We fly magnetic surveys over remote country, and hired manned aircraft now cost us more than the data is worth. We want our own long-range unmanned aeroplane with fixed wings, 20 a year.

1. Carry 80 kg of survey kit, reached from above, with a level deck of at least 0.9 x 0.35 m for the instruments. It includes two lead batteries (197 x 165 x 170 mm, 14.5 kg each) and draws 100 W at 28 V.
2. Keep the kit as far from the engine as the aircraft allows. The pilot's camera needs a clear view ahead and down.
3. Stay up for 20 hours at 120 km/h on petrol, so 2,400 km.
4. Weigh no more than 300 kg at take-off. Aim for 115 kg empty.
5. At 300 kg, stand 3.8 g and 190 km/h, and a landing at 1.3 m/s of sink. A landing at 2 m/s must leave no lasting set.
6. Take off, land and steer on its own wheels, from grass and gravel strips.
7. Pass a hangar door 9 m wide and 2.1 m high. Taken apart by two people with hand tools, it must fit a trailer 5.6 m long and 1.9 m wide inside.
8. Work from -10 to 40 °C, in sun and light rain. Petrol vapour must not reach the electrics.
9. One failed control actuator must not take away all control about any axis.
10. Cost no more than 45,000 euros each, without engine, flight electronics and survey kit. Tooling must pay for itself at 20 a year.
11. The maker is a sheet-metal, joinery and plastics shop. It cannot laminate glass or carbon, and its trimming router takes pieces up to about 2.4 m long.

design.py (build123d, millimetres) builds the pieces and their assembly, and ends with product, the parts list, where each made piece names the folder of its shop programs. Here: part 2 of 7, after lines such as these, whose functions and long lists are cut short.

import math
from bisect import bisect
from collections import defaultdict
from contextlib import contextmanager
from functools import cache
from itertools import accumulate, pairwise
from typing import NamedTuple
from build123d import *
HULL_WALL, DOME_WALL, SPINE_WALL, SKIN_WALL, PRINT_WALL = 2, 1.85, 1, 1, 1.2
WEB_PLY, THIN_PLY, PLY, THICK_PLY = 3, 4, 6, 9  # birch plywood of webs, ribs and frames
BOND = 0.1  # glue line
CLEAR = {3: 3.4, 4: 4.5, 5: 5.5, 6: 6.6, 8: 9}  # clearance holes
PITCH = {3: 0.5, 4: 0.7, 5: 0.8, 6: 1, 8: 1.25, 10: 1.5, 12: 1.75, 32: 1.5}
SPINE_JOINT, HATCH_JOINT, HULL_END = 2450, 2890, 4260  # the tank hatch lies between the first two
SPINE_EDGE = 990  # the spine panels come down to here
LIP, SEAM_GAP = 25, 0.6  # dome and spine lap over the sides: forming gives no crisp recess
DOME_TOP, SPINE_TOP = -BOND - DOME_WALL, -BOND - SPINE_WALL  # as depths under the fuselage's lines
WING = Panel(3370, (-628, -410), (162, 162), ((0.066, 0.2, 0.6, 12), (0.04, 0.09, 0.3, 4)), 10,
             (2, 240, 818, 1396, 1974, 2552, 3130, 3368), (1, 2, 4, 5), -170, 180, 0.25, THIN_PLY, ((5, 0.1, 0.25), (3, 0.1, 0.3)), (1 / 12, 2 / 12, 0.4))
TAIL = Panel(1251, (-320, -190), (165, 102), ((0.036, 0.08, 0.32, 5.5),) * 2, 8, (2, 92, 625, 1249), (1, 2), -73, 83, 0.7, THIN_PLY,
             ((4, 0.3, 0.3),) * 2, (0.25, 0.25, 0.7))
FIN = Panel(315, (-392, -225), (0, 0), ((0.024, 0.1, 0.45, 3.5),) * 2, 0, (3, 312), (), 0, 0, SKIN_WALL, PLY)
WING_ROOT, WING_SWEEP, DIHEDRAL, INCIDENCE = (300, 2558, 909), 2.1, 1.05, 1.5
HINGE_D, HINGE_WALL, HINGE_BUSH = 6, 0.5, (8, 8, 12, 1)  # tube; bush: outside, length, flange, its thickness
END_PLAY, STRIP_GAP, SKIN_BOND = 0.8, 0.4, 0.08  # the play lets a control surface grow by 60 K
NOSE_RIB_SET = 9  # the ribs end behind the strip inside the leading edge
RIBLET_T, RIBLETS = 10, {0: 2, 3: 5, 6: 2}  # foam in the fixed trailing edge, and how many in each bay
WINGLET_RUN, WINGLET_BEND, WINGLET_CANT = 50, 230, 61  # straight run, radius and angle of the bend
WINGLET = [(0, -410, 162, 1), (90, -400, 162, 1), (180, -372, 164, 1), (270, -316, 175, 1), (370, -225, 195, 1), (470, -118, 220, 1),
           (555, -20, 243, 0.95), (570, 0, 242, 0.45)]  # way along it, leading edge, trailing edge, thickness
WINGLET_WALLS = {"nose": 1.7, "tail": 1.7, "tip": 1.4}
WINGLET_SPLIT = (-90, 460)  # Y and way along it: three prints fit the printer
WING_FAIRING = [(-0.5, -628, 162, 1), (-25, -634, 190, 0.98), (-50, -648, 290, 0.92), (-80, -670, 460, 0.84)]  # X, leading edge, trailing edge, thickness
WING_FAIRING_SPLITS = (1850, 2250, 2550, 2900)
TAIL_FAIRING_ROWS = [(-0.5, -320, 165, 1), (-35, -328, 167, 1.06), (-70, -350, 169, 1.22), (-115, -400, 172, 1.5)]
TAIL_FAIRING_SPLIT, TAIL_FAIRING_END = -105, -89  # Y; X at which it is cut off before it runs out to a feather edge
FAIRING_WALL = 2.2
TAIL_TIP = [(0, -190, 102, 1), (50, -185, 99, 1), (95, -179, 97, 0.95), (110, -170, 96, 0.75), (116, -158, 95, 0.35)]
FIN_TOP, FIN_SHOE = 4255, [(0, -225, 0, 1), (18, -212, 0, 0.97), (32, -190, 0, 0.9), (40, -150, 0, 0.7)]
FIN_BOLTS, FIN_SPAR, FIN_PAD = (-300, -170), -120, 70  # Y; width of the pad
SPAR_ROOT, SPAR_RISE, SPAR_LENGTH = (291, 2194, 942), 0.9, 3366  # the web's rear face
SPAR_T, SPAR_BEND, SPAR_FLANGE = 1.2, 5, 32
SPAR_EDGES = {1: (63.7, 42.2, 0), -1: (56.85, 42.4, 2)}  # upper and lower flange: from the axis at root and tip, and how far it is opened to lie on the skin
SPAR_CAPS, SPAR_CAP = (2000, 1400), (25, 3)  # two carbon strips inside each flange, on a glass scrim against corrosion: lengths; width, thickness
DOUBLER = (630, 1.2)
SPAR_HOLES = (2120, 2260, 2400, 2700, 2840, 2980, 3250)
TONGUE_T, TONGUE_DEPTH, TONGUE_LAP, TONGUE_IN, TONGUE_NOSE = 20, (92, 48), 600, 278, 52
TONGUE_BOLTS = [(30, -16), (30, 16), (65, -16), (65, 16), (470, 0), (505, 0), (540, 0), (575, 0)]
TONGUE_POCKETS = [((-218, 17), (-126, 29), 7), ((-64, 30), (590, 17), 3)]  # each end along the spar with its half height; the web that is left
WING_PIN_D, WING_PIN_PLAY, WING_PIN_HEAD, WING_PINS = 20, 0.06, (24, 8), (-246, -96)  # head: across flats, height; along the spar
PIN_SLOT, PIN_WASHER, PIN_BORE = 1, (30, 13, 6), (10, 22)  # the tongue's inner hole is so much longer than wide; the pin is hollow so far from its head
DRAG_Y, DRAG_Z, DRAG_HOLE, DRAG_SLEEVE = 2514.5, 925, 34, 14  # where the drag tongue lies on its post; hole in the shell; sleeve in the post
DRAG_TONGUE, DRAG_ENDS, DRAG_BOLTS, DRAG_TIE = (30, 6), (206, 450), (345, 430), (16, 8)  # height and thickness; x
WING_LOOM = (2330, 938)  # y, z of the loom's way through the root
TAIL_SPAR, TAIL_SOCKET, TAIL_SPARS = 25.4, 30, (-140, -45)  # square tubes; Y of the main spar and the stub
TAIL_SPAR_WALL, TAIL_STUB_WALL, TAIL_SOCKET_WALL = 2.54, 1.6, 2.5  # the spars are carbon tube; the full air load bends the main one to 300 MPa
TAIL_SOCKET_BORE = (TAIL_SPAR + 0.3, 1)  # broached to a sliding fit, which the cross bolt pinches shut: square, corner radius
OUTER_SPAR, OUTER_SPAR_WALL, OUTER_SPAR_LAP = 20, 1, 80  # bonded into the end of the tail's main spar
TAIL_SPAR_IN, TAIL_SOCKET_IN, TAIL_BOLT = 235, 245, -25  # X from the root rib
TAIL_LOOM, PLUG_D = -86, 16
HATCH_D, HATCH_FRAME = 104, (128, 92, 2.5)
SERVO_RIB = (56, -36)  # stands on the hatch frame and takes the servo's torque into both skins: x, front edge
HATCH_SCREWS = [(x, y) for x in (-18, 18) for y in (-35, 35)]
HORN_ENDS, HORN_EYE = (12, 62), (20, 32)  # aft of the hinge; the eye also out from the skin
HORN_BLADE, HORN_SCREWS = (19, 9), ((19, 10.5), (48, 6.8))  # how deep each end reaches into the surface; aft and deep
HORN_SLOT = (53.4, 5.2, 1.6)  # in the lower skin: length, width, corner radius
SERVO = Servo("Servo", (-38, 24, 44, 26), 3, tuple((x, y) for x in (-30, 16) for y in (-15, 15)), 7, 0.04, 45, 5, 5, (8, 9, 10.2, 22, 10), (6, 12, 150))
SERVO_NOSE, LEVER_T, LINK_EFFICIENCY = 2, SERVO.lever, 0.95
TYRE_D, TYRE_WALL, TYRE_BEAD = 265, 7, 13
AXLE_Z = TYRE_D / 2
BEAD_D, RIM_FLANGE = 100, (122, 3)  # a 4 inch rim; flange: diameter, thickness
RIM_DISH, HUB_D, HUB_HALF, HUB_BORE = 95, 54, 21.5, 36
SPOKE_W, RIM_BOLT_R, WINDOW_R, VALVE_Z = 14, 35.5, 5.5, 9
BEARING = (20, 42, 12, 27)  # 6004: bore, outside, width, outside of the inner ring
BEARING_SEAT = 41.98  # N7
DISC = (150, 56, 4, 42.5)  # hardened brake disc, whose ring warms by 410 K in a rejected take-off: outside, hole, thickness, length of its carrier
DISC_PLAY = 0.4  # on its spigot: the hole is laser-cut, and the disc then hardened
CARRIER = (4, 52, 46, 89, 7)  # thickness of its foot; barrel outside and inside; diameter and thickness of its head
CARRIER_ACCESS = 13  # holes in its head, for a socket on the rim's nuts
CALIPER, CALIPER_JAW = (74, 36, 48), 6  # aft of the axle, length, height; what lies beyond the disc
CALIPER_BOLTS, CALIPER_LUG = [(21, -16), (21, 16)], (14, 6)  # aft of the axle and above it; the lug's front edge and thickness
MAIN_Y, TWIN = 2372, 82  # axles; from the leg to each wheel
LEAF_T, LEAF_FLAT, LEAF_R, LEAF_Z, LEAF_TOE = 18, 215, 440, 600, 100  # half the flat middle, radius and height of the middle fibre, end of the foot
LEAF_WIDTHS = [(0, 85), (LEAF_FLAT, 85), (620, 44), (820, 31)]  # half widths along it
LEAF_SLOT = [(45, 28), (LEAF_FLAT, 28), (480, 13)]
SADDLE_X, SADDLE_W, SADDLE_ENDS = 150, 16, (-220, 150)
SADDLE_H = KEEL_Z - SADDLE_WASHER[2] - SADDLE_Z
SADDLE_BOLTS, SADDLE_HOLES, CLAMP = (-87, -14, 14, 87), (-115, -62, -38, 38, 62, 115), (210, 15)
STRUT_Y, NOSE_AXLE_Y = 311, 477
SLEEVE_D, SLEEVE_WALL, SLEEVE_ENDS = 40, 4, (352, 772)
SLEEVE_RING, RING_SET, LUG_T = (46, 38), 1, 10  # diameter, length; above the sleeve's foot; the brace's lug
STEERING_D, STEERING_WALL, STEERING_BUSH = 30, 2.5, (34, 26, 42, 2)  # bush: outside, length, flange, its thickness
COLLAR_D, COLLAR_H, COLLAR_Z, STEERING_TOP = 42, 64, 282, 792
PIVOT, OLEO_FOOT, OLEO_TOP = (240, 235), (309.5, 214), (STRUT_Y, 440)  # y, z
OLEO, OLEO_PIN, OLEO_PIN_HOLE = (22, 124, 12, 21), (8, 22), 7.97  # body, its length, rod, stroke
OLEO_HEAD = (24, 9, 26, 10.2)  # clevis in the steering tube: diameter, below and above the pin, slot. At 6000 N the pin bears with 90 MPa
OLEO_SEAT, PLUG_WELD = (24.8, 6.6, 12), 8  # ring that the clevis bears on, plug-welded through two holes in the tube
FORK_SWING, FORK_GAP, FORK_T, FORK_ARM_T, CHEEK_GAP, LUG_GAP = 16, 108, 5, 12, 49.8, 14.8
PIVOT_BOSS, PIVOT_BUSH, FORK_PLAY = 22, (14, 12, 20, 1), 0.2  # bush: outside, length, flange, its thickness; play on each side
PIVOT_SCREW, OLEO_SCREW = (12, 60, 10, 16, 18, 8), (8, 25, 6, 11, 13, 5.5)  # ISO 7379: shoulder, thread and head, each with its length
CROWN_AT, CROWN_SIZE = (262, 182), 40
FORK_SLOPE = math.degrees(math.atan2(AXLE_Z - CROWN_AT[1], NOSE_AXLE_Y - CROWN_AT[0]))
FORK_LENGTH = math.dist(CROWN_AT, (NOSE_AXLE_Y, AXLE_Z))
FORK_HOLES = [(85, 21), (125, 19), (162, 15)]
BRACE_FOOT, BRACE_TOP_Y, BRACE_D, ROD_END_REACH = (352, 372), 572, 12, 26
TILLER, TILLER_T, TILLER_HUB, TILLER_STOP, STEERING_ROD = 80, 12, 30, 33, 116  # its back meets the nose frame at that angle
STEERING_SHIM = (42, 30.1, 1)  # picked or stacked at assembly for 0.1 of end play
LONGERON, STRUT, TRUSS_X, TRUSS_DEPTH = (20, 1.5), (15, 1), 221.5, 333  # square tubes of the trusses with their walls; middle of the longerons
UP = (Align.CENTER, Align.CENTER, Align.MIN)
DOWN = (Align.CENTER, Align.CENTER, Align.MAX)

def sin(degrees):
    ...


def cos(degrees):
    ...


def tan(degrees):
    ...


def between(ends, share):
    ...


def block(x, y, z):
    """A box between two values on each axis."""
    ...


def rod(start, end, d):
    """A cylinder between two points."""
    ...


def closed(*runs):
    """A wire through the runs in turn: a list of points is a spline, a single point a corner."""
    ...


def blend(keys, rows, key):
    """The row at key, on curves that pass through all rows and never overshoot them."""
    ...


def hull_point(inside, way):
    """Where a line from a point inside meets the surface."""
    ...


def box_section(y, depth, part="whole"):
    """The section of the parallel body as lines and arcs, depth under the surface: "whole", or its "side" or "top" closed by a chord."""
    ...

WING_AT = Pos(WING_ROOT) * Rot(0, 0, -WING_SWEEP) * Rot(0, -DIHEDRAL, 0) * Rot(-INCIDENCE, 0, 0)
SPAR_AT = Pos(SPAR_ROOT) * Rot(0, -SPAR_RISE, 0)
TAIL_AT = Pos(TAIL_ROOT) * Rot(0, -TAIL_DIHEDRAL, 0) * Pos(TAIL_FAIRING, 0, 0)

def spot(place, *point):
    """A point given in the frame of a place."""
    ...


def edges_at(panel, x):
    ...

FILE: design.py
def flank(panel, side, nose, tail, depth, thick=1, run=(0, 1)):
    """Points (Y, Z) round the nose of the upper (1) or lower (-1) side, or a run of it, depth under it, and the Z of its flat at any Y."""
    rise, shoulder, flat, slope = panel.flanks[side < 0]
    chord, fall = tail - nose, tan(slope) * thick
    poles = [Vector(nose + u * chord, v * chord) for u, v in ((0, 0), (0, rise * thick), (shoulder, (1 - shoulder) * fall), (flat, (1 - flat) * fall))]
    points = []
    for t in (between(run, k / 12) for k in range(13)):
        point = poles[0] * (1 - t) ** 3 + poles[1] * 3 * t * (1 - t) ** 2 + poles[2] * 3 * t * t * (1 - t) + poles[3] * t ** 3
        along = ((poles[1] - poles[0]) * (1 - t) ** 2 + (poles[2] - poles[1]) * 2 * t * (1 - t) + (poles[3] - poles[2]) * t * t).normalized()
        points.append((point.X + along.Y * depth, side * (point.Y - along.X * depth)))
    return points, lambda y: side * ((tail - y) * fall - depth * math.hypot(1, fall))


def foil(panel, place, nose, tail, depth=0, thick=1, blunt=1):
    """The whole section in the YZ plane of a place, depth under the surface, ending where it is blunt thick."""
    (upper, top), (lower, bottom) = (flank(panel, side, nose, tail, depth, thick) for side in (1, -1))
    end = tail - (blunt - top(tail) + bottom(tail)) / (top(tail - 1) - top(tail) - bottom(tail - 1) + bottom(tail))
    at = lambda p: spot(place, 0, *p)
    return closed([at(p) for p in upper], at((end, top(end))), at((end, bottom(end))), [at(p) for p in lower[::-1]])


def glue_line(side, start, end):
    """A formed half skin is trimmed a glue line short of the chord's plane."""
    return block((start, end), (-500, 200), sorted((side * SKIN_BOND, side * 99)))


@cache
def make_skin(panel, side):
    """The upper or lower skin, from the leading edge to the shroud; the lower one has the hatch openings."""
    rims = []
    for x in (0, panel.length):
        nose, tail = edges_at(panel, x)
        (outer, high), (inner, low) = (flank(panel, side, nose, tail, depth) for depth in (0, panel.wall))
        if panel.shroud:
            ends = [(-panel.shroud, high(-panel.shroud)), (-panel.shroud, low(-panel.shroud))]
        else:
            land = tail - SKIN_WALL / sin(panel.flanks[0][3])
            ends = [(land, high(land)), (land, 0)]
        rims.append(closed([Vector(x, *p) for p in outer], *(Vector(x, *p) for p in ends), [Vector(x, *p) for p in inner[::-1]]))
    with BuildPart() as part:
        add(Solid.make_loft(rims, ruled=True))
        if panel is not WING:
            add(glue_line(side, BOND, panel.length - BOND), mode=Mode.INTERSECT)
        if side < 0 and panel.moving:
            with Locations([hatch_place(panel, bay) for bay in panel.moving]):
                Cylinder(HATCH_D / 2 + 0.5, 12, mode=Mode.SUBTRACT)
    return part.part


def layer(panel, side, face):
    """The depths between which the foam core of the upper or lower side lies, or its inner face."""
    core, sheet, _ = panel.liners[side < 0]
    top = panel.wall + BOND / 2 + (core + BOND / 2) * face
    return top, top + (sheet if face else core)


def lined(panel, side):
    """The whole thickness of a side's sandwich."""
    return layer(panel, side, True)[1]


def liner_wire(panel, side, x, outer, inner, grow=0.0):
    """A liner's section at X, between two depths under a side; grow lengthens it at both ends."""
    runs = []
    for depth in (outer, inner):
        points, flat = flank(panel, side, *edges_at(panel, x), depth, run=(panel.liners[side < 0][2] - grow / 200, 1))
        back = liner_end(panel, side, depth) + grow
        runs.append(([Vector(x, *p) for p in points], Vector(x, back, flat(back))))
    return closed(*runs[0], runs[1][1], runs[1][0][::-1])


def liner_end(panel, side, depth):
    """Y of its rear edge, just ahead of the rear web."""
    return web_y(panel, 0) - WEB_PLY - depth * sin(panel.flanks[side < 0][3])


def liner_window():
    """Room for a hatch frame in the lower liners."""
    with BuildSketch() as window:
        RectangleRounded(HATCH_FRAME[0] + 1, HATCH_FRAME[1] + 1, 25.5)
    return window.sketch


@cache
def make_liner(panel, side, face=False):
    """The foam core under a skin, or the inner face that makes a sandwich of them."""
    with BuildPart() as liner:
        loft([Face(liner_wire(panel, side, x, *layer(panel, side, face))) for x in (0, panel.length)], ruled=True)
        for bay in panel.moving if side < 0 else ():
            extrude(hatch_place(panel, bay) * liner_window(), amount=8, both=True, mode=Mode.SUBTRACT)
    return liner.part


def nose_lap_line(panel, x, depth):
    """Points round the leading edge at X, from the lower side to the upper."""
    upper, lower = (flank(panel, side, *edges_at(panel, x), depth, run=(0, share))[0][::2] for side, share in zip((1, -1), panel.lap))
    return [Vector(x, *p) for p in (*lower[:0:-1], *upper)]


@cache
def make_nose_lap(panel):
    """Bonded inside the leading edge, where the two skins meet.."""
    depth = panel.wall + BOND
    with BuildPart() as lap:
        loft([Face(closed(nose_lap_line(panel, x, depth), nose_lap_line(panel, x, depth + panel.lap[2])[::-1])) for x in (panel.rib + 1, panel.length)], ruled=True)
    return lap.part


def hinge(panel, x):
    """At X: the hinge line's Z, the control surface's nose radius and its chord behind the hinge."""
    upper, lower = (side[3] for side in panel.flanks)
    chord = edges_at(panel, x)[1] / cos((upper - lower) / 2)
    return chord * sin((upper - lower) / 2), chord * sin((upper + lower) / 2), chord


def wedge(panel):
    """Half the angle of the trailing edge, and how far its middle line slopes down."""
    upper, lower = (side[3] for side in panel.flanks)
    return (upper + lower) / 2, (upper - lower) / 2


def flat_place(panel, side, x, y):
    """A place on the flat of the upper or lower side: x along the span, y aft, z out of the upper side and into the lower."""
    on = lambda x, y: Vector(x, y, flank(panel, side, *edges_at(panel, x), 0)[1](y))
    span, aft = on(x + 1, y) - on(x, y), on(x, y + 1) - on(x, y)
    return Plane(on(x, y), x_dir=span, z_dir=span.cross(aft)).location


def bay_middle(panel, bay):
    return (panel.ribs[bay] + panel.ribs[bay + 1]) / 2


def hatch_place(panel, bay):
    return flat_place(panel, -1, bay_middle(panel, bay) - SERVO.case[1] - SERVO_NOSE - LEVER_T / 2, panel.servo)


def web_y(panel, x):
    """Y of the rear web's rear face, just ahead of the control surfaces."""
    return -hinge(panel, x)[1] - 3


def spar_edge(side, s):
    """Z of the spar's upper (1) or lower (-1) face at its web, s from its root."""
    return side * between(SPAR_EDGES[side], s / SPAR_LENGTH)


def on_spar(x, points):
    """Points (y, z) of the spar's section as (Y, Z) in the wing rib at X."""
    return [tuple(spot(WING_AT.inverse() * SPAR_AT, spar_station(x), y, z))[1:] for y, z in points]


def spar_station(x):
    return x - spot(WING_AT.inverse(), *SPAR_ROOT).X


def tongue_window(x):
    half = between(TONGUE_DEPTH, max(spar_station(x) - WING.rib, 0) / TONGUE_LAP) / 2 + 0.3
    return on_spar(x, [(-0.2, -half), (TONGUE_T + 0.2, -half), (TONGUE_T + 0.2, half), (-0.2, half)])


def spar_window(x):
    """Corners (Y, Z) of the gap that the spar, with its caps, leaves between nose rib and main rib at X."""
    top, bottom = (spar_edge(side, spar_station(x)) - side * (SPAR_T + 2 * SPAR_CAP[1] + 1) for side in (1, -1))
    front, web = -SPAR_FLANGE - 1, -SPAR_T - 1.2 * BOND - DOUBLER[1] * (spar_station(x) < DOUBLER[0])
    return on_spar(x, [(1.2 * BOND, -200), (1.2 * BOND, 200), (front, 200), (front, top), (web, top), (web, bottom), (front, bottom), (front, -200)])


def in_root_rib(y, z):
    """Where a line across the fuselage at y, z passes through the wing's root rib."""
    return tuple(spot(WING_AT.inverse(), WING_ROOT[0] + WING.ribs[0] + (y - WING_ROOT[1]) * tan(WING_SWEEP), y, z))[1:]


def mid_section(panel, x, y):
    """Middle height and depth of the room inside a panel at X, Y."""
    heights = []
    for side in (1, -1):
        points, flat = flank(panel, side, *edges_at(panel, x), lined(panel, side))
        k = bisect([p[0] for p in points], y)
        heights.append(flat(y) if k == len(points) else between((points[k - 1][1], points[k][1]), (y - points[k - 1][0]) / (points[k][0] - points[k - 1][0])))
    return sum(heights) / 2, heights[0] - heights[1]


def rib_holes(panel, k):
    """Round holes of a rib: Y, Z and diameter."""
    x = panel.ribs[k]
    if panel is FIN:
        return []
    holes = [(0, hinge(panel, x)[0], HINGE_D + 2 * BOND)]
    if panel is TAIL:
        return holes + [(TAIL_LOOM, 0, PLUG_D + 2 * BOND)]
    web = on_spar(x, [(0, 0)])[0][0]
    places = [between((web + 15, web_y(panel, x)), share) for share in (0.2, 0.52, 0.8)] + [(edges_at(panel, x)[0] + web) / 2 - 4]
    lightening = [(y, mid_section(panel, x, y)[0], round(0.7 * mid_section(panel, x, y)[1])) for y in places]
    return holes + (lightening if k else [(*in_root_rib(*WING_LOOM), PLUG_D + 2 * BOND), lightening[-1]])


def rib_face(panel, x):
    """The room inside skins and liners at the outer face of a rib at X; in the wing, inside the edge strips too."""
    flat, x = Plane((0, 0, 0), x_dir=(0, 0, 1), z_dir=(0, 1, 0)).location, x + panel.rib / 2
    inside = lambda layers: Face(foil(panel, flat, *edges_at(panel, x), layers * (panel.wall + BOND / 2), blunt=3))
    if panel is FIN:
        return inside(1)
    with BuildSketch() as room:
        add(inside(1))
        if panel is WING:
            with Locations((web_y(panel, x), 0)):
                Rectangle(300, 300, align=(Align.MIN, Align.CENTER), mode=Mode.SUBTRACT)
            add(inside(2))
        for side in (1, -1):
            add(flat * Pos(-x, 0, 0) * Face(liner_wire(panel, side, x, -1, lined(panel, side) + BOND / 2, 7 * BOND)), mode=Mode.SUBTRACT)
    return room.sketch


@cache
def make_rib(panel, k, nose=False):
    """A rib lies in its XZ plane, with x aft."""
    x = panel.ribs[k]
    with BuildPart() as rib:
        with BuildSketch(Plane.XZ) as outline:
            add(rib_face(panel, x))
            for y, z, d in rib_holes(panel, k):
                with Locations((y, z)):
                    Circle(d / 2, mode=Mode.SUBTRACT)
            if panel is WING and spar_station(x) < TONGUE_LAP and not nose:
                Polygon(*tongue_window(x), align=None, mode=Mode.SUBTRACT)
            if panel is WING and k == 0:
                front, back, half = DRAG_Y - DRAG_TONGUE[1] - THICK_PLY - 0.25, DRAG_Y + 0.25, DRAG_TONGUE[0] / 2 + 2 * BOND
                Polygon(*(in_root_rib(y, DRAG_Z + z) for y, z in ((front, -half), (back, -half), (back, half), (front, half))), align=None, mode=Mode.SUBTRACT)
            if panel.lap and k:
                with Locations((edges_at(panel, x)[0] + NOSE_RIB_SET, 0)):
                    Rectangle(40, 200, align=(Align.MAX, Align.CENTER), mode=Mode.SUBTRACT)
            if panel is WING and k:
                Polygon(*spar_window(x), align=None, mode=Mode.SUBTRACT)
            if panel is TAIL:
                size = (TAIL_SPAR if k < 3 else OUTER_SPAR) + 2 * BOND
                with Locations([(y, 0) for y in TAIL_SPARS[:2 if k < 2 else 1]]):
                    RectangleRounded(size, size, 1.5, mode=Mode.SUBTRACT)
        extrude(outline.sketch.faces().sort_by(Axis.X)[0 if nose else -1], amount=panel.rib / 2, both=True)
        if panel is FIN and k == 0:
            with Locations([Location((y, 0, 0), (90, 0, 0)) for y in FIN_BOLTS]):
                Hole(CLEAR[6] / 2)
    return rib.part


def rib_place(panel, k):
    return Pos(panel.ribs[k], 0, 0) * Rot(0, 0, 90)


def servo_rib_x(panel, bay):
    return spot(hatch_place(panel, bay), SERVO_RIB[0], 0, 0).X


@cache
def make_servo_rib(panel, bay):
    """From the hatch frame back to the rear web."""
    x, hatch = servo_rib_x(panel, bay), hatch_place(panel, bay)
    front, back = panel.servo + SERVO_RIB[1], web_place(panel, bay).position.Y - WEB_PLY / 2 - BOND / 2
    top, end = panel.wall + HATCH_FRAME[2] + BOND / 2, -SERVO_RIB[1] - 1
    middle, depth = mid_section(panel, x, y := between((front, back), 0.4))
    with BuildPart() as rib:
        with BuildSketch(Plane.XZ):
            add(rib_face(panel, x))
            with Locations(((front + back) / 2, 0)):
                Rectangle(back - front, 300, mode=Mode.INTERSECT)
            Polygon(*(tuple(spot(hatch, SERVO_RIB[0], v, w))[1:] for v, w in ((-end, top), (end, top), (end, top + 4), (-end, top + 4))), align=None)
            with Locations((y, middle)):
                Circle(round(0.28 * depth), mode=Mode.SUBTRACT)
        extrude(amount=panel.rib / 2, both=True)
    return rib.part


@cache
def make_rear_web(panel, bay):
    """Closes a bay ahead of the hinge line."""
    start, end = panel.ribs[bay] + (panel.rib + BOND) / 2, panel.ribs[bay + 1] - (panel.rib + BOND) / 2
    edge = lambda x, side: (x - start, flank(panel, side, *edges_at(panel, x), panel.wall + BOND / 5)[1](web_y(panel, start)))
    with BuildPart() as web:
        with BuildSketch(Plane.XZ):
            Polygon(edge(start, -1), edge(end, -1), edge(end, 1), edge(start, 1), align=None)
        extrude(amount=WEB_PLY / 2, both=True)
    return web.part


def web_place(panel, bay):
    start = panel.ribs[bay] + (panel.rib + BOND) / 2
    return Pos(start, web_y(panel, start) - WEB_PLY / 2, 0)


def spar_web_y(bay):
    """The middle of the web that lies on the rear face of the tail's spar."""
    return TAIL_SPARS[0] + (TAIL_SPAR if bay == 1 else OUTER_SPAR) / 2 + BOND / 2 + WEB_PLY / 2


@cache
def make_spar_web(bay):
    """Ties both sandwiches of the tail to its spar, and halves their width."""
    ends = TAIL.ribs[bay] + TAIL.rib + BOND, TAIL.ribs[bay + 1] - (TAIL.rib + BOND) / 2
    half = lambda x: min(mid_section(TAIL, x, spar_web_y(bay) + side * WEB_PLY / 2)[1] for side in (1, -1)) / 2 - BOND / 2
    edge = [(x, half(x)) for x in (between(ends, k / 4) for k in range(5))]
    return side_plate([*((x, -z) for x, z in edge), *edge[::-1]], [], WEB_PLY)


@cache
def make_fin_spar():
    """Between the fin's ribs."""
    start, end = FIN.ribs[0] + (FIN.rib + BOND) / 2, FIN.ribs[1] - (FIN.rib + BOND) / 2
    half = flank(FIN, 1, *edges_at(FIN, start), FIN.wall + BOND / 5)[1](FIN_SPAR + THIN_PLY / 2)
    return side_plate([(start, -half), (end, -half), (end, half), (start, half)], [], THIN_PLY)


@cache
def make_drag_web():
    """Takes the drag tongue's pull into both skins of the wing's first bay."""
    faces = DRAG_Y - DRAG_TONGUE[1] - THICK_PLY, DRAG_Y - DRAG_TONGUE[1]
    across = lambda x, y: Plane(WING_AT * Pos(x, 0, 0) * ACROSS).intersect(Axis((0, y, DRAG_Z), (1, 0, 0))).X
    tenon, start, end = across(1, faces[0]), across(WING.rib + 0.6, faces[1]), across(WING.ribs[1] - WING.rib / 2 - 0.6, faces[0])

    def edge(x, side):
        inside = Plane(WING_AT * flat_place(WING, side, 0, -WING.shroud)).offset(-side * (lined(WING, side) + BOND / 3))
        return x, inside.intersect(Axis((x, faces[1], 0), (0, 0, 1))).Z

    low, high = DRAG_Z - DRAG_TONGUE[0] / 2, DRAG_Z + DRAG_TONGUE[0] / 2
    corners = [edge(start, -1), edge(end, -1), edge(end, 1), edge(start, 1), (start, high), (tenon, high), (tenon, low), (start, low)]
    return side_plate(corners, [(x, DRAG_Z, 6.1) for x in DRAG_BOLTS], THICK_PLY)


@cache
def make_drag_tongue():
    """The wing's rear attachment."""
    (start, end), half = DRAG_ENDS, DRAG_TONGUE[0] / 2
    corners = [(start, -half, 12), (end, -half, 12), (end, half, 12), (start, half, 12)]
    return side_plate(corners, [(TRUSS_X, 0, 8.2), *((x, 0, 6.1) for x in DRAG_BOLTS)], DRAG_TONGUE[1])


@cache
def make_drag_tie():
    """Joins the two drag tongues over the rear tank."""
    height, thickness = DRAG_TIE
    with BuildPart() as tie:
        Box(2 * TRUSS_X + 24, thickness, height)
        for x in (-TRUSS_X, TRUSS_X):
            add(rod((x, -thickness, 0), (x, thickness, 0), 8.2), mode=Mode.SUBTRACT)
    return tie.part


def surface_ends(panel, bay):
    gap = panel.rib / 2 + HINGE_BUSH[3] + END_PLAY
    return panel.ribs[bay] + gap, panel.ribs[bay + 1] - gap


def surface_section(panel, x, depth):
    """Nose radius, and the points where the flank leaves the nose and where it meets the middle line, depth under the skin."""
    _, radius, chord = hinge(panel, x)
    half = wedge(panel)[0]
    radius -= depth
    return radius, (radius * sin(half), radius * cos(half)), (chord - depth / sin(half), 0)


@cache
def make_surface_skin(panel, bay, side=1):
    """Half of a control surface: x along its hinge from its middle, y aft. The wing's ends in a blunt edge."""
    middle, rims = bay_middle(panel, bay), []
    for x in surface_ends(panel, bay):
        at = lambda y, z: Vector(x - middle, y, side * z)
        (r0, shoulder0, end0), (r1, shoulder1, end1) = (surface_section(panel, x, depth) for depth in (0, SKIN_WALL))
        if panel is WING:
            end0 = (end1[0], SKIN_WALL / cos(wedge(panel)[0]))
        else:  # the flats run on through the middle plane, and are trimmed there
            end0, end1 = ((y + panel.tail[0], z - panel.tail[0] * tan(wedge(panel)[0])) for y, z in (shoulder0, shoulder1))
        arcs = [Edge.make_three_point_arc(at(-r, 0), at(-r * cos(45), r * sin(45)), at(*p)) for r, p in ((r0, shoulder0), (r1, shoulder1))]
        corners = [shoulder0, end0, end1, shoulder1]
        rims.append(Wire([arcs[0], *(Edge.make_line(at(*p), at(*q)) for p, q in pairwise(corners)), arcs[1], Edge.make_line(at(-r1, 0), at(-r0, 0))]))
    with BuildPart() as half:
        loft([Face(rim) for rim in rims], ruled=True)
        add(glue_line(side, -middle, middle), mode=Mode.INTERSECT)
    return half.part


def horn_seat(panel, bay):
    """The horn's place in its control surface: x aft along the lower skin, y along the hinge, z out of the skin."""
    radius = hinge(panel, bay_middle(panel, bay))[1]
    return Rot(wedge(panel)[0], 0, 0) * Pos(0, 0, -radius) * ALONG * OVER


@cache
def make_horn_skin(panel, bay, side=-1):
    """The lower half, with the slot for the horn; side 1 gives its mirror image."""
    with BuildPart() as half:
        with BuildSketch(Plane(horn_seat(panel, bay))), Locations((between(HORN_ENDS, 0.5), 0)):
            RectangleRounded(*HORN_SLOT)
        slot = extrude(amount=3, both=True, mode=Mode.PRIVATE)
        add(make_surface_skin(panel, bay, side))
        add(slot if side < 0 else slot.mirror(Plane.XY), mode=Mode.SUBTRACT)
    return half.part


def surface_ribs(panel, bay):
    """X of the ribs of a control surface: at its root, beside its horn and at its tip."""
    start, end = surface_ends(panel, bay)
    return start + panel.rib / 2, bay_middle(panel, bay) - (LEVER_T + panel.rib) / 2, end - panel.rib / 2


@cache
def make_surface_rib(panel, bay, k):
    """Sized at its smaller face."""
    radius, (y, z), (end, _) = surface_section(panel, surface_ribs(panel, bay)[k] + panel.rib / 2, SKIN_WALL + BOND / 2)
    end -= 1.5 / tan(wedge(panel)[0])
    with BuildPart() as rib:
        with BuildSketch(Plane.XZ):
            with BuildLine():
                ThreePointArc((y, z), (-radius, 0), (y, -z))
                Polyline((y, -z), (end, -1.5), (end, 1.5), (y, z))
            make_face()
            Circle(HINGE_BUSH[0] / 2 + 0.05, mode=Mode.SUBTRACT)
            if panel is WING or k == 1:  # the wing's three ribs are alike
                with Locations([tuple(spot(horn_seat(panel, bay), x, 0, -deep))[1:] for x, deep in HORN_SCREWS]):
                    Circle(CLEAR[3] / 2, mode=Mode.SUBTRACT)
        extrude(amount=panel.rib / 2, both=True)
    return rib.part


def strip_width(side):
    """From the rear web to where the strips of both sides meet."""
    end = WING.tail[0] - (2 * WING.wall + BOND) / sin(wedge(WING)[0])
    return round((end - web_y(WING, 0) - STRIP_GAP) / cos(WING.flanks[side < 0][3]), 1)


@cache
def make_edge_strip(bay, side):
    with BuildPart() as strip:
        Box(WING.ribs[bay + 1] - WING.ribs[bay] + WING.rib, strip_width(side), WING.wall, align=DOWN)
    return strip.part


@cache
def make_riblet():
    """Fills the fixed trailing edge from the rear web back."""
    front, back = web_y(WING, 0) + BOND / 2, WING.tail[0] - 18
    top, bottom = (flank(WING, side, *edges_at(WING, 0), 2 * WING.wall + BOND)[1] for side in (1, -1))
    return side_plate([(front, bottom(front)), (back, bottom(back)), (back, top(back)), (front, top(front))], [(0, hinge(WING, 0)[0], HINGE_D + 3)], RIBLET_T)


@cache
def make_tail_root_wedge():
    """Fixed trailing edge inboard of the ruddervators; it lies along its x."""
    start, end = TAIL.rib + BOND, TAIL.ribs[1] - TAIL.rib / 2 - BOND

    def section(x, front, depth):
        half_angle = wedge(TAIL)[0]
        point = hinge(TAIL, x)[2] - BOND - depth / sin(half_angle)
        half, back = (point - front) * tan(half_angle), point - 5
        return Face(closed(*(Vector(x, y, z) for y, z in ((front, half), (back, 0.5), (back, -0.5), (front, -half)))))

    with BuildPart() as part:
        loft([section(x, BOND - TAIL.shroud, 0) for x in (start, end)], ruled=True)
        loft([section(x, -20, PRINT_WALL) for x in (start + 2, end - 2)], ruled=True, mode=Mode.SUBTRACT)
        add(rod((0, 0, 0), (end + 1, 0, 0), HINGE_D + 0.8), mode=Mode.SUBTRACT)
    return part.part


def lofted(panel, rows, place, depth=0, ruled=False):
    """A smooth body through rows (way along it, leading edge, trailing edge, thickness), depth under its surface."""
    return Solid.make_loft([foil(panel, place(s), nose, tail, depth, thick) for s, nose, tail, thick in rows], ruled=ruled)


def evenly(rows, start, end, count):
    return [(s, *blend([r[0] for r in rows], [r[1:] for r in rows], s)) for s in (between((start, end), k / count) for k in range(count + 1))]


def winglet_place(s):
    turn = min(max(math.degrees((s - WINGLET_RUN) / WINGLET_BEND), 0), WINGLET_CANT)
    return Pos(WINGLET_RUN, 0, WINGLET_BEND) * Rot(0, -turn, 0) * Pos(s - WINGLET_RUN - math.radians(turn) * WINGLET_BEND, 0, -WINGLET_BEND)


@cache
def make_winglet(zone):
    """The "nose", "tail" or "tip" print of the port winglet, with a web at each joint."""
    y, s = WINGLET_SPLIT
    start, end = (s, WINGLET[-1][0]) if zone == "tip" else (0, s)
    ys = {"nose": (-500, y), "tail": (y, 300), "tip": (-500, 300)}[zone]
    with BuildPart() as winglet:
        add(lofted(WING, evenly(WINGLET, start, end, 10), winglet_place))
        add(block((-99, 500), ys, (-99, 500)), mode=Mode.INTERSECT)
        room = lofted(WING, evenly(WINGLET, start + 2, end - (14 if zone == "tip" else 2), 10), winglet_place, WINGLET_WALLS[zone])
        add(room & block((-99, 500), (ys[0] + 2, ys[1] - 2), (-99, 500)), mode=Mode.SUBTRACT)
        with Locations(winglet_place(start) * Pos(0, {"nose": -230, "tail": -30, "tip": -20}[zone], 14) * Rot(0, 90, 0)):
            Cylinder(12, 8, mode=Mode.SUBTRACT)  # lets the powder out
    return winglet.part


def along_x(s):
    return Pos(s, 0, 0)


@cache
def make_tail_tip():
    with BuildPart() as tip:
        add(lofted(TAIL, evenly(TAIL_TIP, 0, TAIL_TIP[-1][0], 14), along_x))
        add(lofted(TAIL, evenly(TAIL_TIP, 2, TAIL_TIP[-1][0] - 11, 7), along_x, PRINT_WALL), mode=Mode.SUBTRACT)
        with Locations(Location((0, -90, 0), (0, 90, 0))):
            Cylinder(9, 8, mode=Mode.SUBTRACT)  # lets the powder out
    return tip.part


@cache
def make_fin_shoe():
    with BuildPart() as shoe:
        add(lofted(FIN, evenly(FIN_SHOE, 0, FIN_SHOE[-1][0], 6), along_x))
    return shoe.part


def fairing(panel, rows, at):
    """A hollow root fairing with a web at its outer end, open towards the fuselage."""
    outer, inner = rows[0][0], rows[-1][0]
    place = lambda s: at * Pos(s, 0, 0)
    return lofted(panel, evenly(rows[::-1], inner, outer, 6), place) - lofted(panel, evenly(rows[::-1], inner - 3, outer - 3, 6), place, FAIRING_WALL)


@cache
def wing_fairing():
    edge = hull_point((0, SPINE_JOINT, SPINE_EDGE), (1, 0, 0)).X - SPINE_TOP + SEAM_GAP
    with BuildPart() as part:
        add(fairing(WING, WING_FAIRING, WING_AT))
        add(block((0, edge), (1800, 3100), (SPINE_EDGE - 1, 1100)), mode=Mode.SUBTRACT)  # the spine panel lifts past it
        extrude(box_section(1800, -BOND / 2, "side"), amount=1300, dir=(0, 1, 0), mode=Mode.SUBTRACT)
        add(block((270, 320), (SPAR_ROOT[1] - 2, SPAR_ROOT[1] + TONGUE_T + 2), (SPAR_ROOT[2] - 48, SPAR_ROOT[2] + 48)), mode=Mode.SUBTRACT)
        half = DRAG_TONGUE[0] / 2 + 1
        add(block((270, 320), (DRAG_Y - DRAG_TONGUE[1] - 1, DRAG_Y + 1), (DRAG_Z - half, DRAG_Z + half)), mode=Mode.SUBTRACT)
        add(rod(*(spot(WING_AT, x, *in_root_rib(*WING_LOOM)) for x in (-9, 9)), PLUG_D + 2 * BOND), mode=Mode.SUBTRACT)
    return part.part


@cache
def make_wing_fairing(k):
    with BuildPart() as part:
        add(wing_fairing() & block((200, 350), WING_FAIRING_SPLITS[k:k + 2], (800, 1100)))
    return part.part


@cache
def make_tail_fairing(k):
    """The front (0) or rear (1) half of the port tail's root fairing, in the panel's frame."""
    spine = Solid.extrude(box_section(3500, SPINE_TOP - BOND / 2, "top"), (0, HULL_END - 3500, 0))
    with BuildPart() as part:
        add(fairing(TAIL, TAIL_FAIRING_ROWS, Location()))
        add(block((TAIL_FAIRING_END, 9), ((-450, TAIL_FAIRING_SPLIT), (TAIL_FAIRING_SPLIT, 200))[k], (-99, 99)), mode=Mode.INTERSECT)
        add(TAIL_AT.inverse() * spine, mode=Mode.SUBTRACT)
        with Locations((0, TAIL_SPARS[k], 0)):
            Box(12, TAIL_SOCKET + 2 * BOND, TAIL_SOCKET + 2 * BOND, mode=Mode.SUBTRACT)
        with Locations((TAIL_BOLT, TAIL_SPARS[k], 0)):
            Cylinder(8, 120, mode=Mode.SUBTRACT)
        if k:
            add(rod((-6, TAIL_LOOM, 0), (6, TAIL_LOOM, 0), PLUG_D + 2 * BOND), mode=Mode.SUBTRACT)
    return part.part

@cache
def make_square_tube(size, wall, start, end):
    """Tail spar, stub or socket along x, with the hole for the cross bolt if it reaches the root.."""
    with BuildPart() as tube:
        with BuildSketch(Plane.YZ.offset(start)):
            RectangleRounded(size, size, wall + 0.5)
            RectangleRounded(size - 2 * wall, size - 2 * wall, 0.5, mode=Mode.SUBTRACT)
        extrude(amount=end - start)
        if start < TAIL_BOLT:
            with Locations((TAIL_BOLT, 0, 0)):
                Hole(6.1 / 2)
    return tube.part


@cache
def make_tail_socket():
    square, radius = TAIL_SOCKET_BORE
    with BuildPart() as socket:
        add(make_square_tube(TAIL_SOCKET, TAIL_SOCKET_WALL, -TAIL_SOCKET_IN, -0.5))
        with BuildSketch(Plane.YZ):
            RectangleRounded(square, square, radius)
        extrude(amount=-TAIL_SOCKET_IN, mode=Mode.SUBTRACT)
    return socket.part


@cache
def make_round_tube(d, wall, length):
    with BuildPart() as tube:
        with BuildSketch():
            Circle(d / 2)
            Circle(d / 2 - wall, mode=Mode.SUBTRACT)
        extrude(amount=length)
    return tube.part


def spar_wire(s):
    """The spar's section: along the outside from the lower lip to the upper, and back along the inside."""
    def flange(side, radius):
        """Where the bend leaves the web, its middle, its end, and the lip."""
        opened, corner = SPAR_EDGES[side][2], SPAR_BEND + SPAR_T
        centre = Vector(s, -corner, spar_edge(side, s) - side * corner)
        bend = [centre + Vector(0, cos(turn), side * sin(turn)) * radius for turn in (0, 45, 90 - opened)]
        return [*bend, bend[-1] + Vector(0, -cos(opened), side * sin(opened)) * (SPAR_FLANGE - corner)]

    outer, inner = ([flange(side, radius) for side in (1, -1)] for radius in (SPAR_BEND + SPAR_T, SPAR_BEND))
    edges = [Edge.make_line(a[3], b[3]) for a, b in zip(outer, inner)]
    for upper, lower in (outer, inner):
        edges.append(Edge.make_line(upper[0], lower[0]))
        edges += [edge for p in (upper, lower) for edge in (Edge.make_three_point_arc(*p[:3]), Edge.make_line(*p[2:]))]
    return Wire(edges)


@cache
def make_wing_spar():
    """A tapered channel as deep as the wing, open to the front and bonded to both skins."""
    with BuildPart() as spar:
        loft([Face(spar_wire(s)) for s in (0, SPAR_LENGTH)], ruled=True)
        with BuildSketch(Plane.XZ):
            for x, z, d in spar_holes():
                with Locations((x, z)):
                    Circle(d / 2)
        extrude(amount=SPAR_T + 1, both=True, mode=Mode.SUBTRACT)
    return spar.part


@cache
def make_spar_doubler():
    """Lies on the front of the web, between the caps.."""
    length, thickness = DOUBLER
    edge = lambda s, side: (s, spar_edge(side, s) - side * (SPAR_T + 2 * SPAR_CAP[1] + 1.5), 6)
    return side_plate([edge(1, -1), edge(length, -1), edge(length, 1), edge(1, 1)], [(x, z, 8.2) for x, z in TONGUE_BOLTS], thickness)


@cache
def make_spar_cap(length):
    with BuildPart() as cap:
        Box(length, *SPAR_CAP, align=(Align.MIN, Align.CENTER, Align.MAX))
    return cap.part


def spar_cap_place(side, layer):
    """Inside the upper (1) or lower (-1) flange, with z towards it."""
    root, tip, opened = SPAR_EDGES[side]
    taper, corner = math.degrees(math.atan2(root - tip, SPAR_LENGTH)), SPAR_BEND + SPAR_T
    bend = Pos(1, -corner, spar_edge(side, 1) - side * corner) * Rot(0, side * taper, 0) * Rot(-side * opened, 0, 0)
    return bend * Pos(0, -0.5 - SPAR_CAP[0] / 2, side * (SPAR_BEND - BOND - layer * (SPAR_CAP[1] + BOND))) * Rot(90 - 90 * side, 0, 0)


def spar_holes():
    lightening = [(s, 0, round(spar_edge(1, s) - spar_edge(-1, s) - 50)) for s in SPAR_HOLES]
    return [(x, z, 8.2) for x, z in TONGUE_BOLTS] + lightening


@cache
def make_spar_tongue():
    """Carries the spar into the fuselage."""
    root, tip, nose = (depth / 2 for depth in (*TONGUE_DEPTH, TONGUE_NOSE))
    with BuildPart() as tongue:
        with BuildSketch(Plane.XZ) as outline:
            Polygon((-TONGUE_IN, -nose), (WING_PINS[1] - 30, -root), (0, -root), (TONGUE_LAP, -tip), (TONGUE_LAP, tip), (0, root),
                    (WING_PINS[1] - 30, root), (-TONGUE_IN, nose), align=None)
            fillet(outline.vertices().group_by(Axis.X)[0] + outline.vertices().group_by(Axis.X)[-1], 12)
            with Locations((WING_PINS[0], 0)):
                SlotCenterToCenter(PIN_SLOT, WING_PIN_D, mode=Mode.SUBTRACT)
            with Locations((WING_PINS[1], 0)):
                Circle(WING_PIN_D / 2, mode=Mode.SUBTRACT)
            with Locations(TONGUE_BOLTS):
                Circle(8.2 / 2, mode=Mode.SUBTRACT)
        extrude(amount=TONGUE_T / 2, both=True)
        for (x0, h0), (x1, h1), web in TONGUE_POCKETS:
            with BuildSketch(Plane.XZ.offset(-TONGUE_T / 2)) as pocket:
                Polygon((x0, -h0), (x1, -h1), (x1, h1), (x0, h0), align=None)
                fillet(pocket.vertices(), 8)
            extrude(amount=TONGUE_T - web, mode=Mode.SUBTRACT)
    return tongue.part


@cache
def make_hatch():
    """Carries a servo: x along its shaft, z into the panel."""
    with BuildPart() as hatch:
        with BuildSketch():
            Circle(HATCH_D / 2)
            with Locations((SERVO.case[1] + SERVO_NOSE + LEVER_T / 2, 0)):
                SlotOverall(56, LEVER_T + 3, rotation=90, mode=Mode.SUBTRACT)
            with Locations(*HATCH_SCREWS, *SERVO.screws):
                Circle(CLEAR[3] / 2, mode=Mode.SUBTRACT)
        extrude(amount=SKIN_WALL)
    return hatch.part


@cache
def make_hatch_frame():
    """Bonded inside the skin, tapped for the hatch.."""
    length, width, thickness = HATCH_FRAME
    with BuildPart() as frame:
        with BuildSketch():
            RectangleRounded(length, width, 25)
            RectangleRounded(92, 56, 6, mode=Mode.SUBTRACT)
            with Locations(HATCH_SCREWS):
                Circle(3 / 2, mode=Mode.SUBTRACT)
        extrude(amount=thickness)
    return frame.part


@cache
def make_servo_arm(servo):
    """x from the shaft to the ball stud."""
    big, small = servo.square + 2, servo.thread + 1
    with BuildPart() as arm:
        with BuildSketch():
            with BuildLine():
                slant = math.degrees(math.asin((big - small) / servo.arm))
                hub, eye = CenterArc((0, 0), big, 90 - slant, 180 + 2 * slant), CenterArc((servo.arm, 0), small, slant - 90, 180 - 2 * slant)
                Line(hub @ 1, eye @ 0)
                Line(eye @ 1, hub @ 0)
            make_face()
            Rectangle(servo.square + servo.play, servo.square + servo.play, mode=Mode.SUBTRACT)
            with Locations((servo.arm, 0)):
                Circle(servo.thread / 2, mode=Mode.SUBTRACT)
        extrude(amount=servo.lever)
    return arm.part


@cache
def make_horn():
    """x aft along the surface's lower skin, z out of it. Its blade goes through the skin, and is bonded and screwed to the side of a rib."""
    (start, end), (x, z), (front, back) = HORN_ENDS, HORN_EYE, HORN_BLADE
    corners = [(start, -front, 2), (end, -back, 2), (end, 4), (x + 3, z + 8, 5), (start, z + 8, 5)]
    return side_plate(corners, [(x, z, 5), *((u, -deep, 3) for u, deep in HORN_SCREWS)], LEVER_T)


def tube_section(wheel, inset):
    """The room inside a tyre."""
    with BuildSketch() as section:
        Ellipse(*(size / 2 - TYRE_WALL - inset for size in ((TYRE_D - BEAD_D) / 2, wheel[0] - 6)))
    return section.sketch


@cache
def make_tyre(wheel):
    """A round crown, and sidewalls that bulge out over the rim's flanges."""
    (half, seat), bead, flange = (size / 2 for size in wheel), BEAD_D / 2, RIM_FLANGE[0] / 2 + 1
    widest = TYRE_D / 2 - half
    with BuildPart() as tyre:
        with BuildSketch(Plane.XZ):
            with BuildLine():
                ThreePointArc((widest, -half), (TYRE_D / 2, 0), (widest, half))
                for side in (1, -1):
                    TangentArc((widest, side * half), (flange, side * seat), tangent=(-1, 0))
                Polyline((flange, seat), (bead, seat), (bead, -seat), (flange, -seat))
            make_face()
            with Locations((bead, 0)):
                Rectangle(36, 2 * (seat - TYRE_BEAD), mode=Mode.SUBTRACT)
            with Locations(((TYRE_D + BEAD_D) / 4, 0)):
                add(tube_section(wheel, 0), mode=Mode.SUBTRACT)
        revolve(axis=Axis.Z)
    return tyre.part


@cache
def make_inner_tube(wheel):
    middle, tall = (TYRE_D + BEAD_D) / 4, (TYRE_D - BEAD_D) / 4 - TYRE_WALL - 0.4
    with BuildPart() as tube:
        with BuildSketch(Plane.XZ):
            with Locations((middle, 0)):
                add(tube_section(wheel, 0.2))
        revolve(axis=Axis.Z)
        add(rod((RIM_BOLT_R, 0, VALVE_Z), (middle - tall + 2, 0, VALVE_Z), 8))  # valve
        add(rod((RIM_BOLT_R, 0, VALVE_Z - 5), (RIM_BOLT_R, 0, VALVE_Z + 24), 8.4))
    return tube.part


def rim_windows():
    """The three openings between the spokes."""
    with BuildSketch() as windows:
        Circle(RIM_DISH / 2 - 0.5)
        Circle(HUB_D / 2, mode=Mode.SUBTRACT)
        with PolarLocations(RIM_BOLT_R, 3, start_angle=60):
            Rectangle(40, SPOKE_W, mode=Mode.SUBTRACT)
        fillet(windows.vertices(), WINDOW_R)
    return windows.sketch


@cache
def make_rim_half(wheel):
    """z from the split outward."""
    (flange, lip), seat = RIM_FLANGE, wheel[1] / 2
    top = seat + lip
    with BuildPart() as rim:
        with BuildSketch(Plane.XZ):
            Polygon((HUB_BORE / 2, 0), (BEAD_D / 2 - 0.5, 0), (BEAD_D / 2, 0.5), (BEAD_D / 2, seat), (flange / 2 - 1, seat), (flange / 2, seat + 1),
                    (flange / 2, top - 1), (flange / 2 - 1, top), (RIM_DISH / 2 + 2, top), (RIM_DISH / 2, top - 2), (RIM_DISH / 2, HUB_HALF),
                    (BEARING_SEAT / 2 + 0.5, HUB_HALF), (BEARING_SEAT / 2, HUB_HALF - 0.5), (BEARING_SEAT / 2, HUB_HALF - BEARING[2]), (HUB_BORE / 2, HUB_HALF - BEARING[2]), align=None)
        revolve(axis=Axis.Z)
        extrude(rim_windows(), amount=HUB_HALF, mode=Mode.SUBTRACT)
        with PolarLocations(RIM_BOLT_R, 3, start_angle=60):
            Cylinder(5.1 / 2, HUB_HALF, align=UP, mode=Mode.SUBTRACT)
        add(rod((RIM_DISH / 2 - 5, 0, VALVE_Z), (BEAD_D / 2 + 1, 0, VALVE_Z), 9), mode=Mode.SUBTRACT)  # valve
    return rim.part


@cache
def make_ring(outer, inner, length, edge=0.0):
    """Spacer, washer, collar or bearing ring along z."""
    with BuildPart() as ring:
        Cylinder(outer / 2, length, align=UP)
        Cylinder(inner / 2, length, align=UP, mode=Mode.SUBTRACT)
        if edge:
            chamfer(ring.edges().filter_by(GeomType.CIRCLE), edge)
    return ring.part


@cache
def make_tapped_rod(d, length, thread, depth):
    """Axle or brace along z, tapped at both ends."""
    with BuildPart() as bar:
        Cylinder(d / 2, length, align=UP)
        chamfer(bar.edges().filter_by(GeomType.CIRCLE), 1)
        with Locations(Location((0, 0, length)), Location((0, 0, 0), (180, 0, 0))):
            Cylinder(thread / 2, depth, align=DOWN, mode=Mode.SUBTRACT)
            Cylinder((thread - PITCH[thread]) / 2, depth + 4, align=DOWN, mode=Mode.SUBTRACT)
    return bar.part


@cache
def make_brake_disc():
    outside, hole, thickness, _ = DISC
    with BuildPart() as disc:
        with BuildSketch():
            Circle(outside / 2)
            Circle(hole / 2, mode=Mode.SUBTRACT)
            with PolarLocations(RIM_BOLT_R, 3):
                Circle(CLEAR[5] / 2, mode=Mode.SUBTRACT)
            with PolarLocations(0, 3):  # three spokes let the hot ring grow
                SlotArc(Edge.make_circle(44, start_angle=30, end_angle=90), 18, mode=Mode.SUBTRACT)
            with PolarLocations(65, 18):
                Circle(3, mode=Mode.SUBTRACT)
        extrude(amount=thickness)
    return disc.part


@cache
def make_disc_carrier():
    """Its foot is centred in the rim's dish, and its spigot centres the disc."""
    (foot, barrel, bore, head, flange), (_, hole, disc, length) = CARRIER, DISC
    steps = [(bore, 0), (RIM_DISH - 0.1, 0), (RIM_DISH - 0.1, foot), (barrel, foot), (barrel, length - flange), (head, length - flange), (head, length),
             (hole - DISC_PLAY, length), (hole - DISC_PLAY, length + disc), (bore, length + disc)]
    with BuildPart() as carrier:
        with BuildSketch(Plane.XZ):
            Polygon(*((d / 2, z) for d, z in steps), align=None)
        revolve(axis=Axis.Z)
        with PolarLocations(RIM_BOLT_R, 3, start_angle=60):
            Cylinder(5.1 / 2, foot, align=UP, mode=Mode.SUBTRACT)
        with Locations((0, 0, length)), PolarLocations(RIM_BOLT_R, 3, start_angle=60):
            Cylinder(CARRIER_ACCESS / 2, flange, align=DOWN, mode=Mode.SUBTRACT)
        with Locations((0, 0, length)), PolarLocations(RIM_BOLT_R, 3):
            Cylinder(5 / 2, flange, align=DOWN, mode=Mode.SUBTRACT)
    return carrier.part


@cache
def make_caliper():
    """It lies behind the leg, with its lug on the leg's outer face; x aft from the axle, z from the leg's middle towards the braked wheel."""
    (middle, length, height), (edge, lug) = CALIPER, CALIPER_LUG
    disc, back = TWIN - HUB_HALF - DISC[3], -LEAF_T / 2 - lug
    with BuildPart() as caliper:
        with BuildSketch(Plane.XY.offset(back)), Locations((middle, 0)):
            RectangleRounded(length, height, 9)
        extrude(amount=disc + CALIPER_JAW - back)
        with BuildSketch(Plane.XY.offset(back)), Locations(((edge + middle) / 2, 0)):
            RectangleRounded(middle - edge, height, 6)
        extrude(amount=lug)
        with Locations((0, 0, disc - DISC[2] - 0.3)):
            Cylinder(DISC[0] / 2 + 2, DISC[2] + 0.6, align=UP, mode=Mode.SUBTRACT)
        with Locations(CALIPER_BOLTS):
            Hole(CLEAR[6] / 2)
    return caliper.part


def leaf_length(z):
    """Way along the main spring from its middle to a height on its foot."""
    return LEAF_FLAT + LEAF_R * math.pi / 2 + LEAF_Z - LEAF_R - z


def leaf_blank():
    """The main spring in the flat."""
    toe, foot = leaf_length(LEAF_TOE), LEAF_WIDTHS[-1][1]
    with BuildSketch() as blank:
        Polygon(*((s, -w) for s, w in LEAF_WIDTHS), (toe, -foot), (toe, foot), *LEAF_WIDTHS[::-1], align=None)
        fillet(blank.vertices().group_by(Axis.X)[-1], 8)
        Polygon(*((s, -w) for s, w in LEAF_SLOT), *LEAF_SLOT[::-1], align=None, mode=Mode.SUBTRACT)
        for s, w in (LEAF_SLOT[0], LEAF_SLOT[-1]):
            with Locations((s, 0)):
                Circle(w, mode=Mode.SUBTRACT)
        with Locations((SADDLE_X, SADDLE_BOLTS[0]), (SADDLE_X, SADDLE_BOLTS[-1])):
            Circle(CLEAR[8] / 2, mode=Mode.SUBTRACT)  # the clamp bolts key it sideways
        mirror(about=Plane.YZ)
    return blank.sketch


@cache
def make_main_spring():
    """The arch, with the middle of its top face at the origin."""
    centre, axle = Vector(LEAF_FLAT, 0, -LEAF_T / 2 - LEAF_R), leaf_length(AXLE_Z)

    def bent(s, y, out):
        turn = min(max(s - LEAF_FLAT, 0) / LEAF_R, math.pi / 2)
        straight = s - LEAF_FLAT - turn * LEAF_R
        return centre + Vector(0, y, 0) + Vector(math.sin(turn), 0, math.cos(turn)) * (LEAF_R + out) + Vector(math.cos(turn), 0, -math.sin(turn)) * straight

    def band(widths, start, end, half):
        """The part of the bend between two ways along it, with the given half widths."""
        marks = [start, *(s for s, _ in widths if start < s < end), end]
        width = lambda s: next((between((a[1], b[1]), (s - a[0]) / (b[0] - a[0])) for a, b in pairwise(widths) if s <= b[0]), widths[-1][1])
        wire = lambda s: closed(*(bent(s, y * width(s), out * half) for y, out in ((-1, -1), (1, -1), (1, 1), (-1, 1))))
        return [Solid.make_loft([wire(between(ends, k / 8)) for k in range(9)]) for ends in pairwise(marks)]

    arc_end, slot_end = leaf_length(LEAF_Z - LEAF_R), LEAF_SLOT[-1]
    flat = leaf_blank()
    with BuildPart() as spring:
        extrude(flat & Face.make_rect(LEAF_FLAT, 300, Plane((LEAF_FLAT / 2, 0, 0))), amount=LEAF_T, dir=(0, 0, -1))
        add(band(LEAF_WIDTHS, LEAF_FLAT, arc_end, LEAF_T / 2))
        add(band(LEAF_SLOT, LEAF_FLAT, slot_end[0], LEAF_T), mode=Mode.SUBTRACT)
        add(rod(bent(slot_end[0], 0, -LEAF_T), bent(slot_end[0], 0, LEAF_T), 2 * slot_end[1] + 0.04), mode=Mode.SUBTRACT)
        foot = Pos(bent(arc_end, 0, LEAF_T / 2)) * Rot(0, 90, 0) * Pos(-arc_end, 0, 0)
        extrude(foot * (flat & Face.make_rect(200, 300, Plane((arc_end + 100, 0, 0)))), amount=LEAF_T, dir=(-1, 0, 0))
        for y, z, d in [(0, 0, 20), *((y, z, 6) for y, z in CALIPER_BOLTS)]:
            add(rod(bent(axle - z, y, -LEAF_T), bent(axle - z, y, LEAF_T), d), mode=Mode.SUBTRACT)
        mirror(about=Plane.YZ)
    return spring.part


@cache
def make_saddle():
    """Between belly and spring; x aft from the axles, z up from the spring."""
    front, back = SADDLE_ENDS
    with BuildPart() as saddle:
        with BuildSketch(Plane.XZ):
            Polygon((-125, SADDLE_H), (front, SADDLE_H - 1), (front, SADDLE_H - 10), (-125, 0), (back - 15, 0), (back, 15), (back, SADDLE_H), align=None)
            with Locations([(x, SADDLE_H / 2) for x in SADDLE_HOLES]):
                Circle(8, mode=Mode.SUBTRACT)
        extrude(amount=SADDLE_W / 2, both=True)
        with Locations([(x, 0) for x in SADDLE_BOLTS]):
            Hole(CLEAR[8] / 2)
    return saddle.part


@cache
def make_clamp_bar(thickness, hole):
    """The clamp under the spring, or the tapped bar that its screws go into."""
    with BuildPart() as bar:
        Box(CLAMP[0], SADDLE_W, thickness, align=UP)
        with Locations([(x, 0) for x in SADDLE_BOLTS]):
            Hole(hole / 2)
    return bar.part


@cache
def make_flanged_bush(bore, outside, length, flange, thickness):
    """Plain bearing or cable grommet; the flange's underside lies on z = 0."""
    with BuildPart() as bush:
        Cylinder(flange / 2, thickness, align=UP)
        Cylinder(outside / 2, length - thickness, align=DOWN)
        Hole(bore / 2 + 0.02)
    return bush.part


@cache
def make_sleeve():
    """The fixed tube of the nose leg, bored for a bush at each end."""
    length, seat = SLEEVE_ENDS[1] - SLEEVE_ENDS[0], STEERING_BUSH[1] - STEERING_BUSH[3] + 1
    with BuildPart() as sleeve:
        add(make_round_tube(SLEEVE_D, SLEEVE_WALL, length))
        with Locations(Location((0, 0, length)), Location((0, 0, 0), (180, 0, 0))):
            Cylinder(STEERING_BUSH[0] / 2, seat, align=DOWN, mode=Mode.SUBTRACT)
            Cone(STEERING_BUSH[0] / 2, STEERING_BUSH[0] / 2 + 1, 1, align=DOWN, mode=Mode.SUBTRACT)
    return sleeve.part


@cache
def make_steering_tube():
    """z from its foot; cross holes for the plug welds of the oleo's seat and for the tiller's bolt."""
    with BuildPart() as tube:
        add(make_round_tube(STEERING_D, STEERING_WALL, STEERING_TOP - COLLAR_Z))
        for z, d in steering_tube_holes():
            add(rod((-20, 0, z - COLLAR_Z), (20, 0, z - COLLAR_Z), d), mode=Mode.SUBTRACT)
    return tube.part


def steering_tube_holes():
    return (OLEO_TOP[1] + OLEO_HEAD[2] + OLEO_SEAT[2] / 2, PLUG_WELD), (tiller_z() + TILLER_T / 2, 5.1)


@cache
def make_oleo_head():
    """Holds the oleo's eye on a pin along x, which the steering tube shuts in."""
    d, below, above, slot = OLEO_HEAD
    with BuildPart() as head:
        with Locations((0, 0, -below)):
            Cylinder(d / 2, below + above, align=UP)
            Box(slot, d, 2 * below, align=UP, mode=Mode.SUBTRACT)
        add([rod((-d, 0, 0), (d, 0, 0), OLEO_PIN_HOLE), rod((0, 0, 0), (0, 0, above), 6)], mode=Mode.SUBTRACT)
    return head.part


def tiller_z():
    return SLEEVE_ENDS[1] + STEERING_BUSH[3] + STEERING_SHIM[2] + 0.1


def side_plate(corners, holes, thickness):
    """A plate in the XZ plane with rounded corners (x, z, radius) and round holes (x, z, diameter)."""
    with BuildPart() as plate:
        with BuildSketch(Plane.XZ) as outline:
            Polygon(*(c[:2] for c in corners), align=None)
            for x, z, r in (c for c in corners if len(c) > 2):
                fillet(outline.vertices().sort_by_distance(Vector(x, z, 0))[0], r)
            for x, z, d in holes:
                with Locations((x, z)):
                    Circle(d / 2, mode=Mode.SUBTRACT)
        extrude(amount=thickness / 2, both=True)
    return plate.part


@cache
def make_pivot_arm():
    """Reaches forward from the steering collar to the fork's pivot; x is the aircraft's y."""
    root, (y, z) = STRUT_Y - COLLAR_D / 2, PIVOT
    corners = [(root, 340), (root - 14, 330, 20), (y - 28, z - 1, 15), (y + 5, z - 28, 15), (root - 6, COLLAR_Z + 5), (root, COLLAR_Z + 5)]
    return side_plate(corners, [(y, z, PIVOT_BOSS + 2 * BOND)], FORK_ARM_T)


def pivot_boss_length():
    return CHEEK_GAP - 2 * (FORK_PLAY + PIVOT_BUSH[3])


@cache
def make_brace_lug():
    root, (y, z) = STRUT_Y + SLEEVE_RING[0] / 2, BRACE_FOOT
    return side_plate([(root, z - 17), (y + 11, z - 10, 8), (y + 11, z + 10, 8), (root, z + 17)], [(y, z, 6.1)], LUG_T)


def on_fork(point):
    """A point (y, z) in the fork's frame: along its legs from the crown, and across them."""
    p = (Vector(*point) - Vector(*CROWN_AT)).rotate(Axis.Z, -FORK_SLOPE)
    return p.X, p.Y


@cache
def make_fork_leg():
    half = CROWN_SIZE / 2 + 5
    corners = [(-half, -half, 8), (half, -half), (FORK_LENGTH + 15, -14, 13), (FORK_LENGTH + 15, 14, 13), (half, half), (-half, half, 8)]
    return side_plate(corners, [(FORK_LENGTH, 0, 8.2), *((x, 0, d) for x, d in FORK_HOLES)], FORK_T)


@cache
def make_fork_cheek():
    """Sits on the crown and carries the pivot."""
    half, (x, z) = CROWN_SIZE / 2 + 0.1, on_fork(PIVOT)
    corners = [(-half, -8), (-half, half), (half, half), (half, -8), (half + 7, -8), (half + 7, half + 6, 6), (x + 2, z + 22, 13), (x - 22, z + 3, 13), (-half - 10, -8)]
    return side_plate(corners[::-1], [(x, z, PIVOT_SCREW[0] + 0.1)], FORK_T)
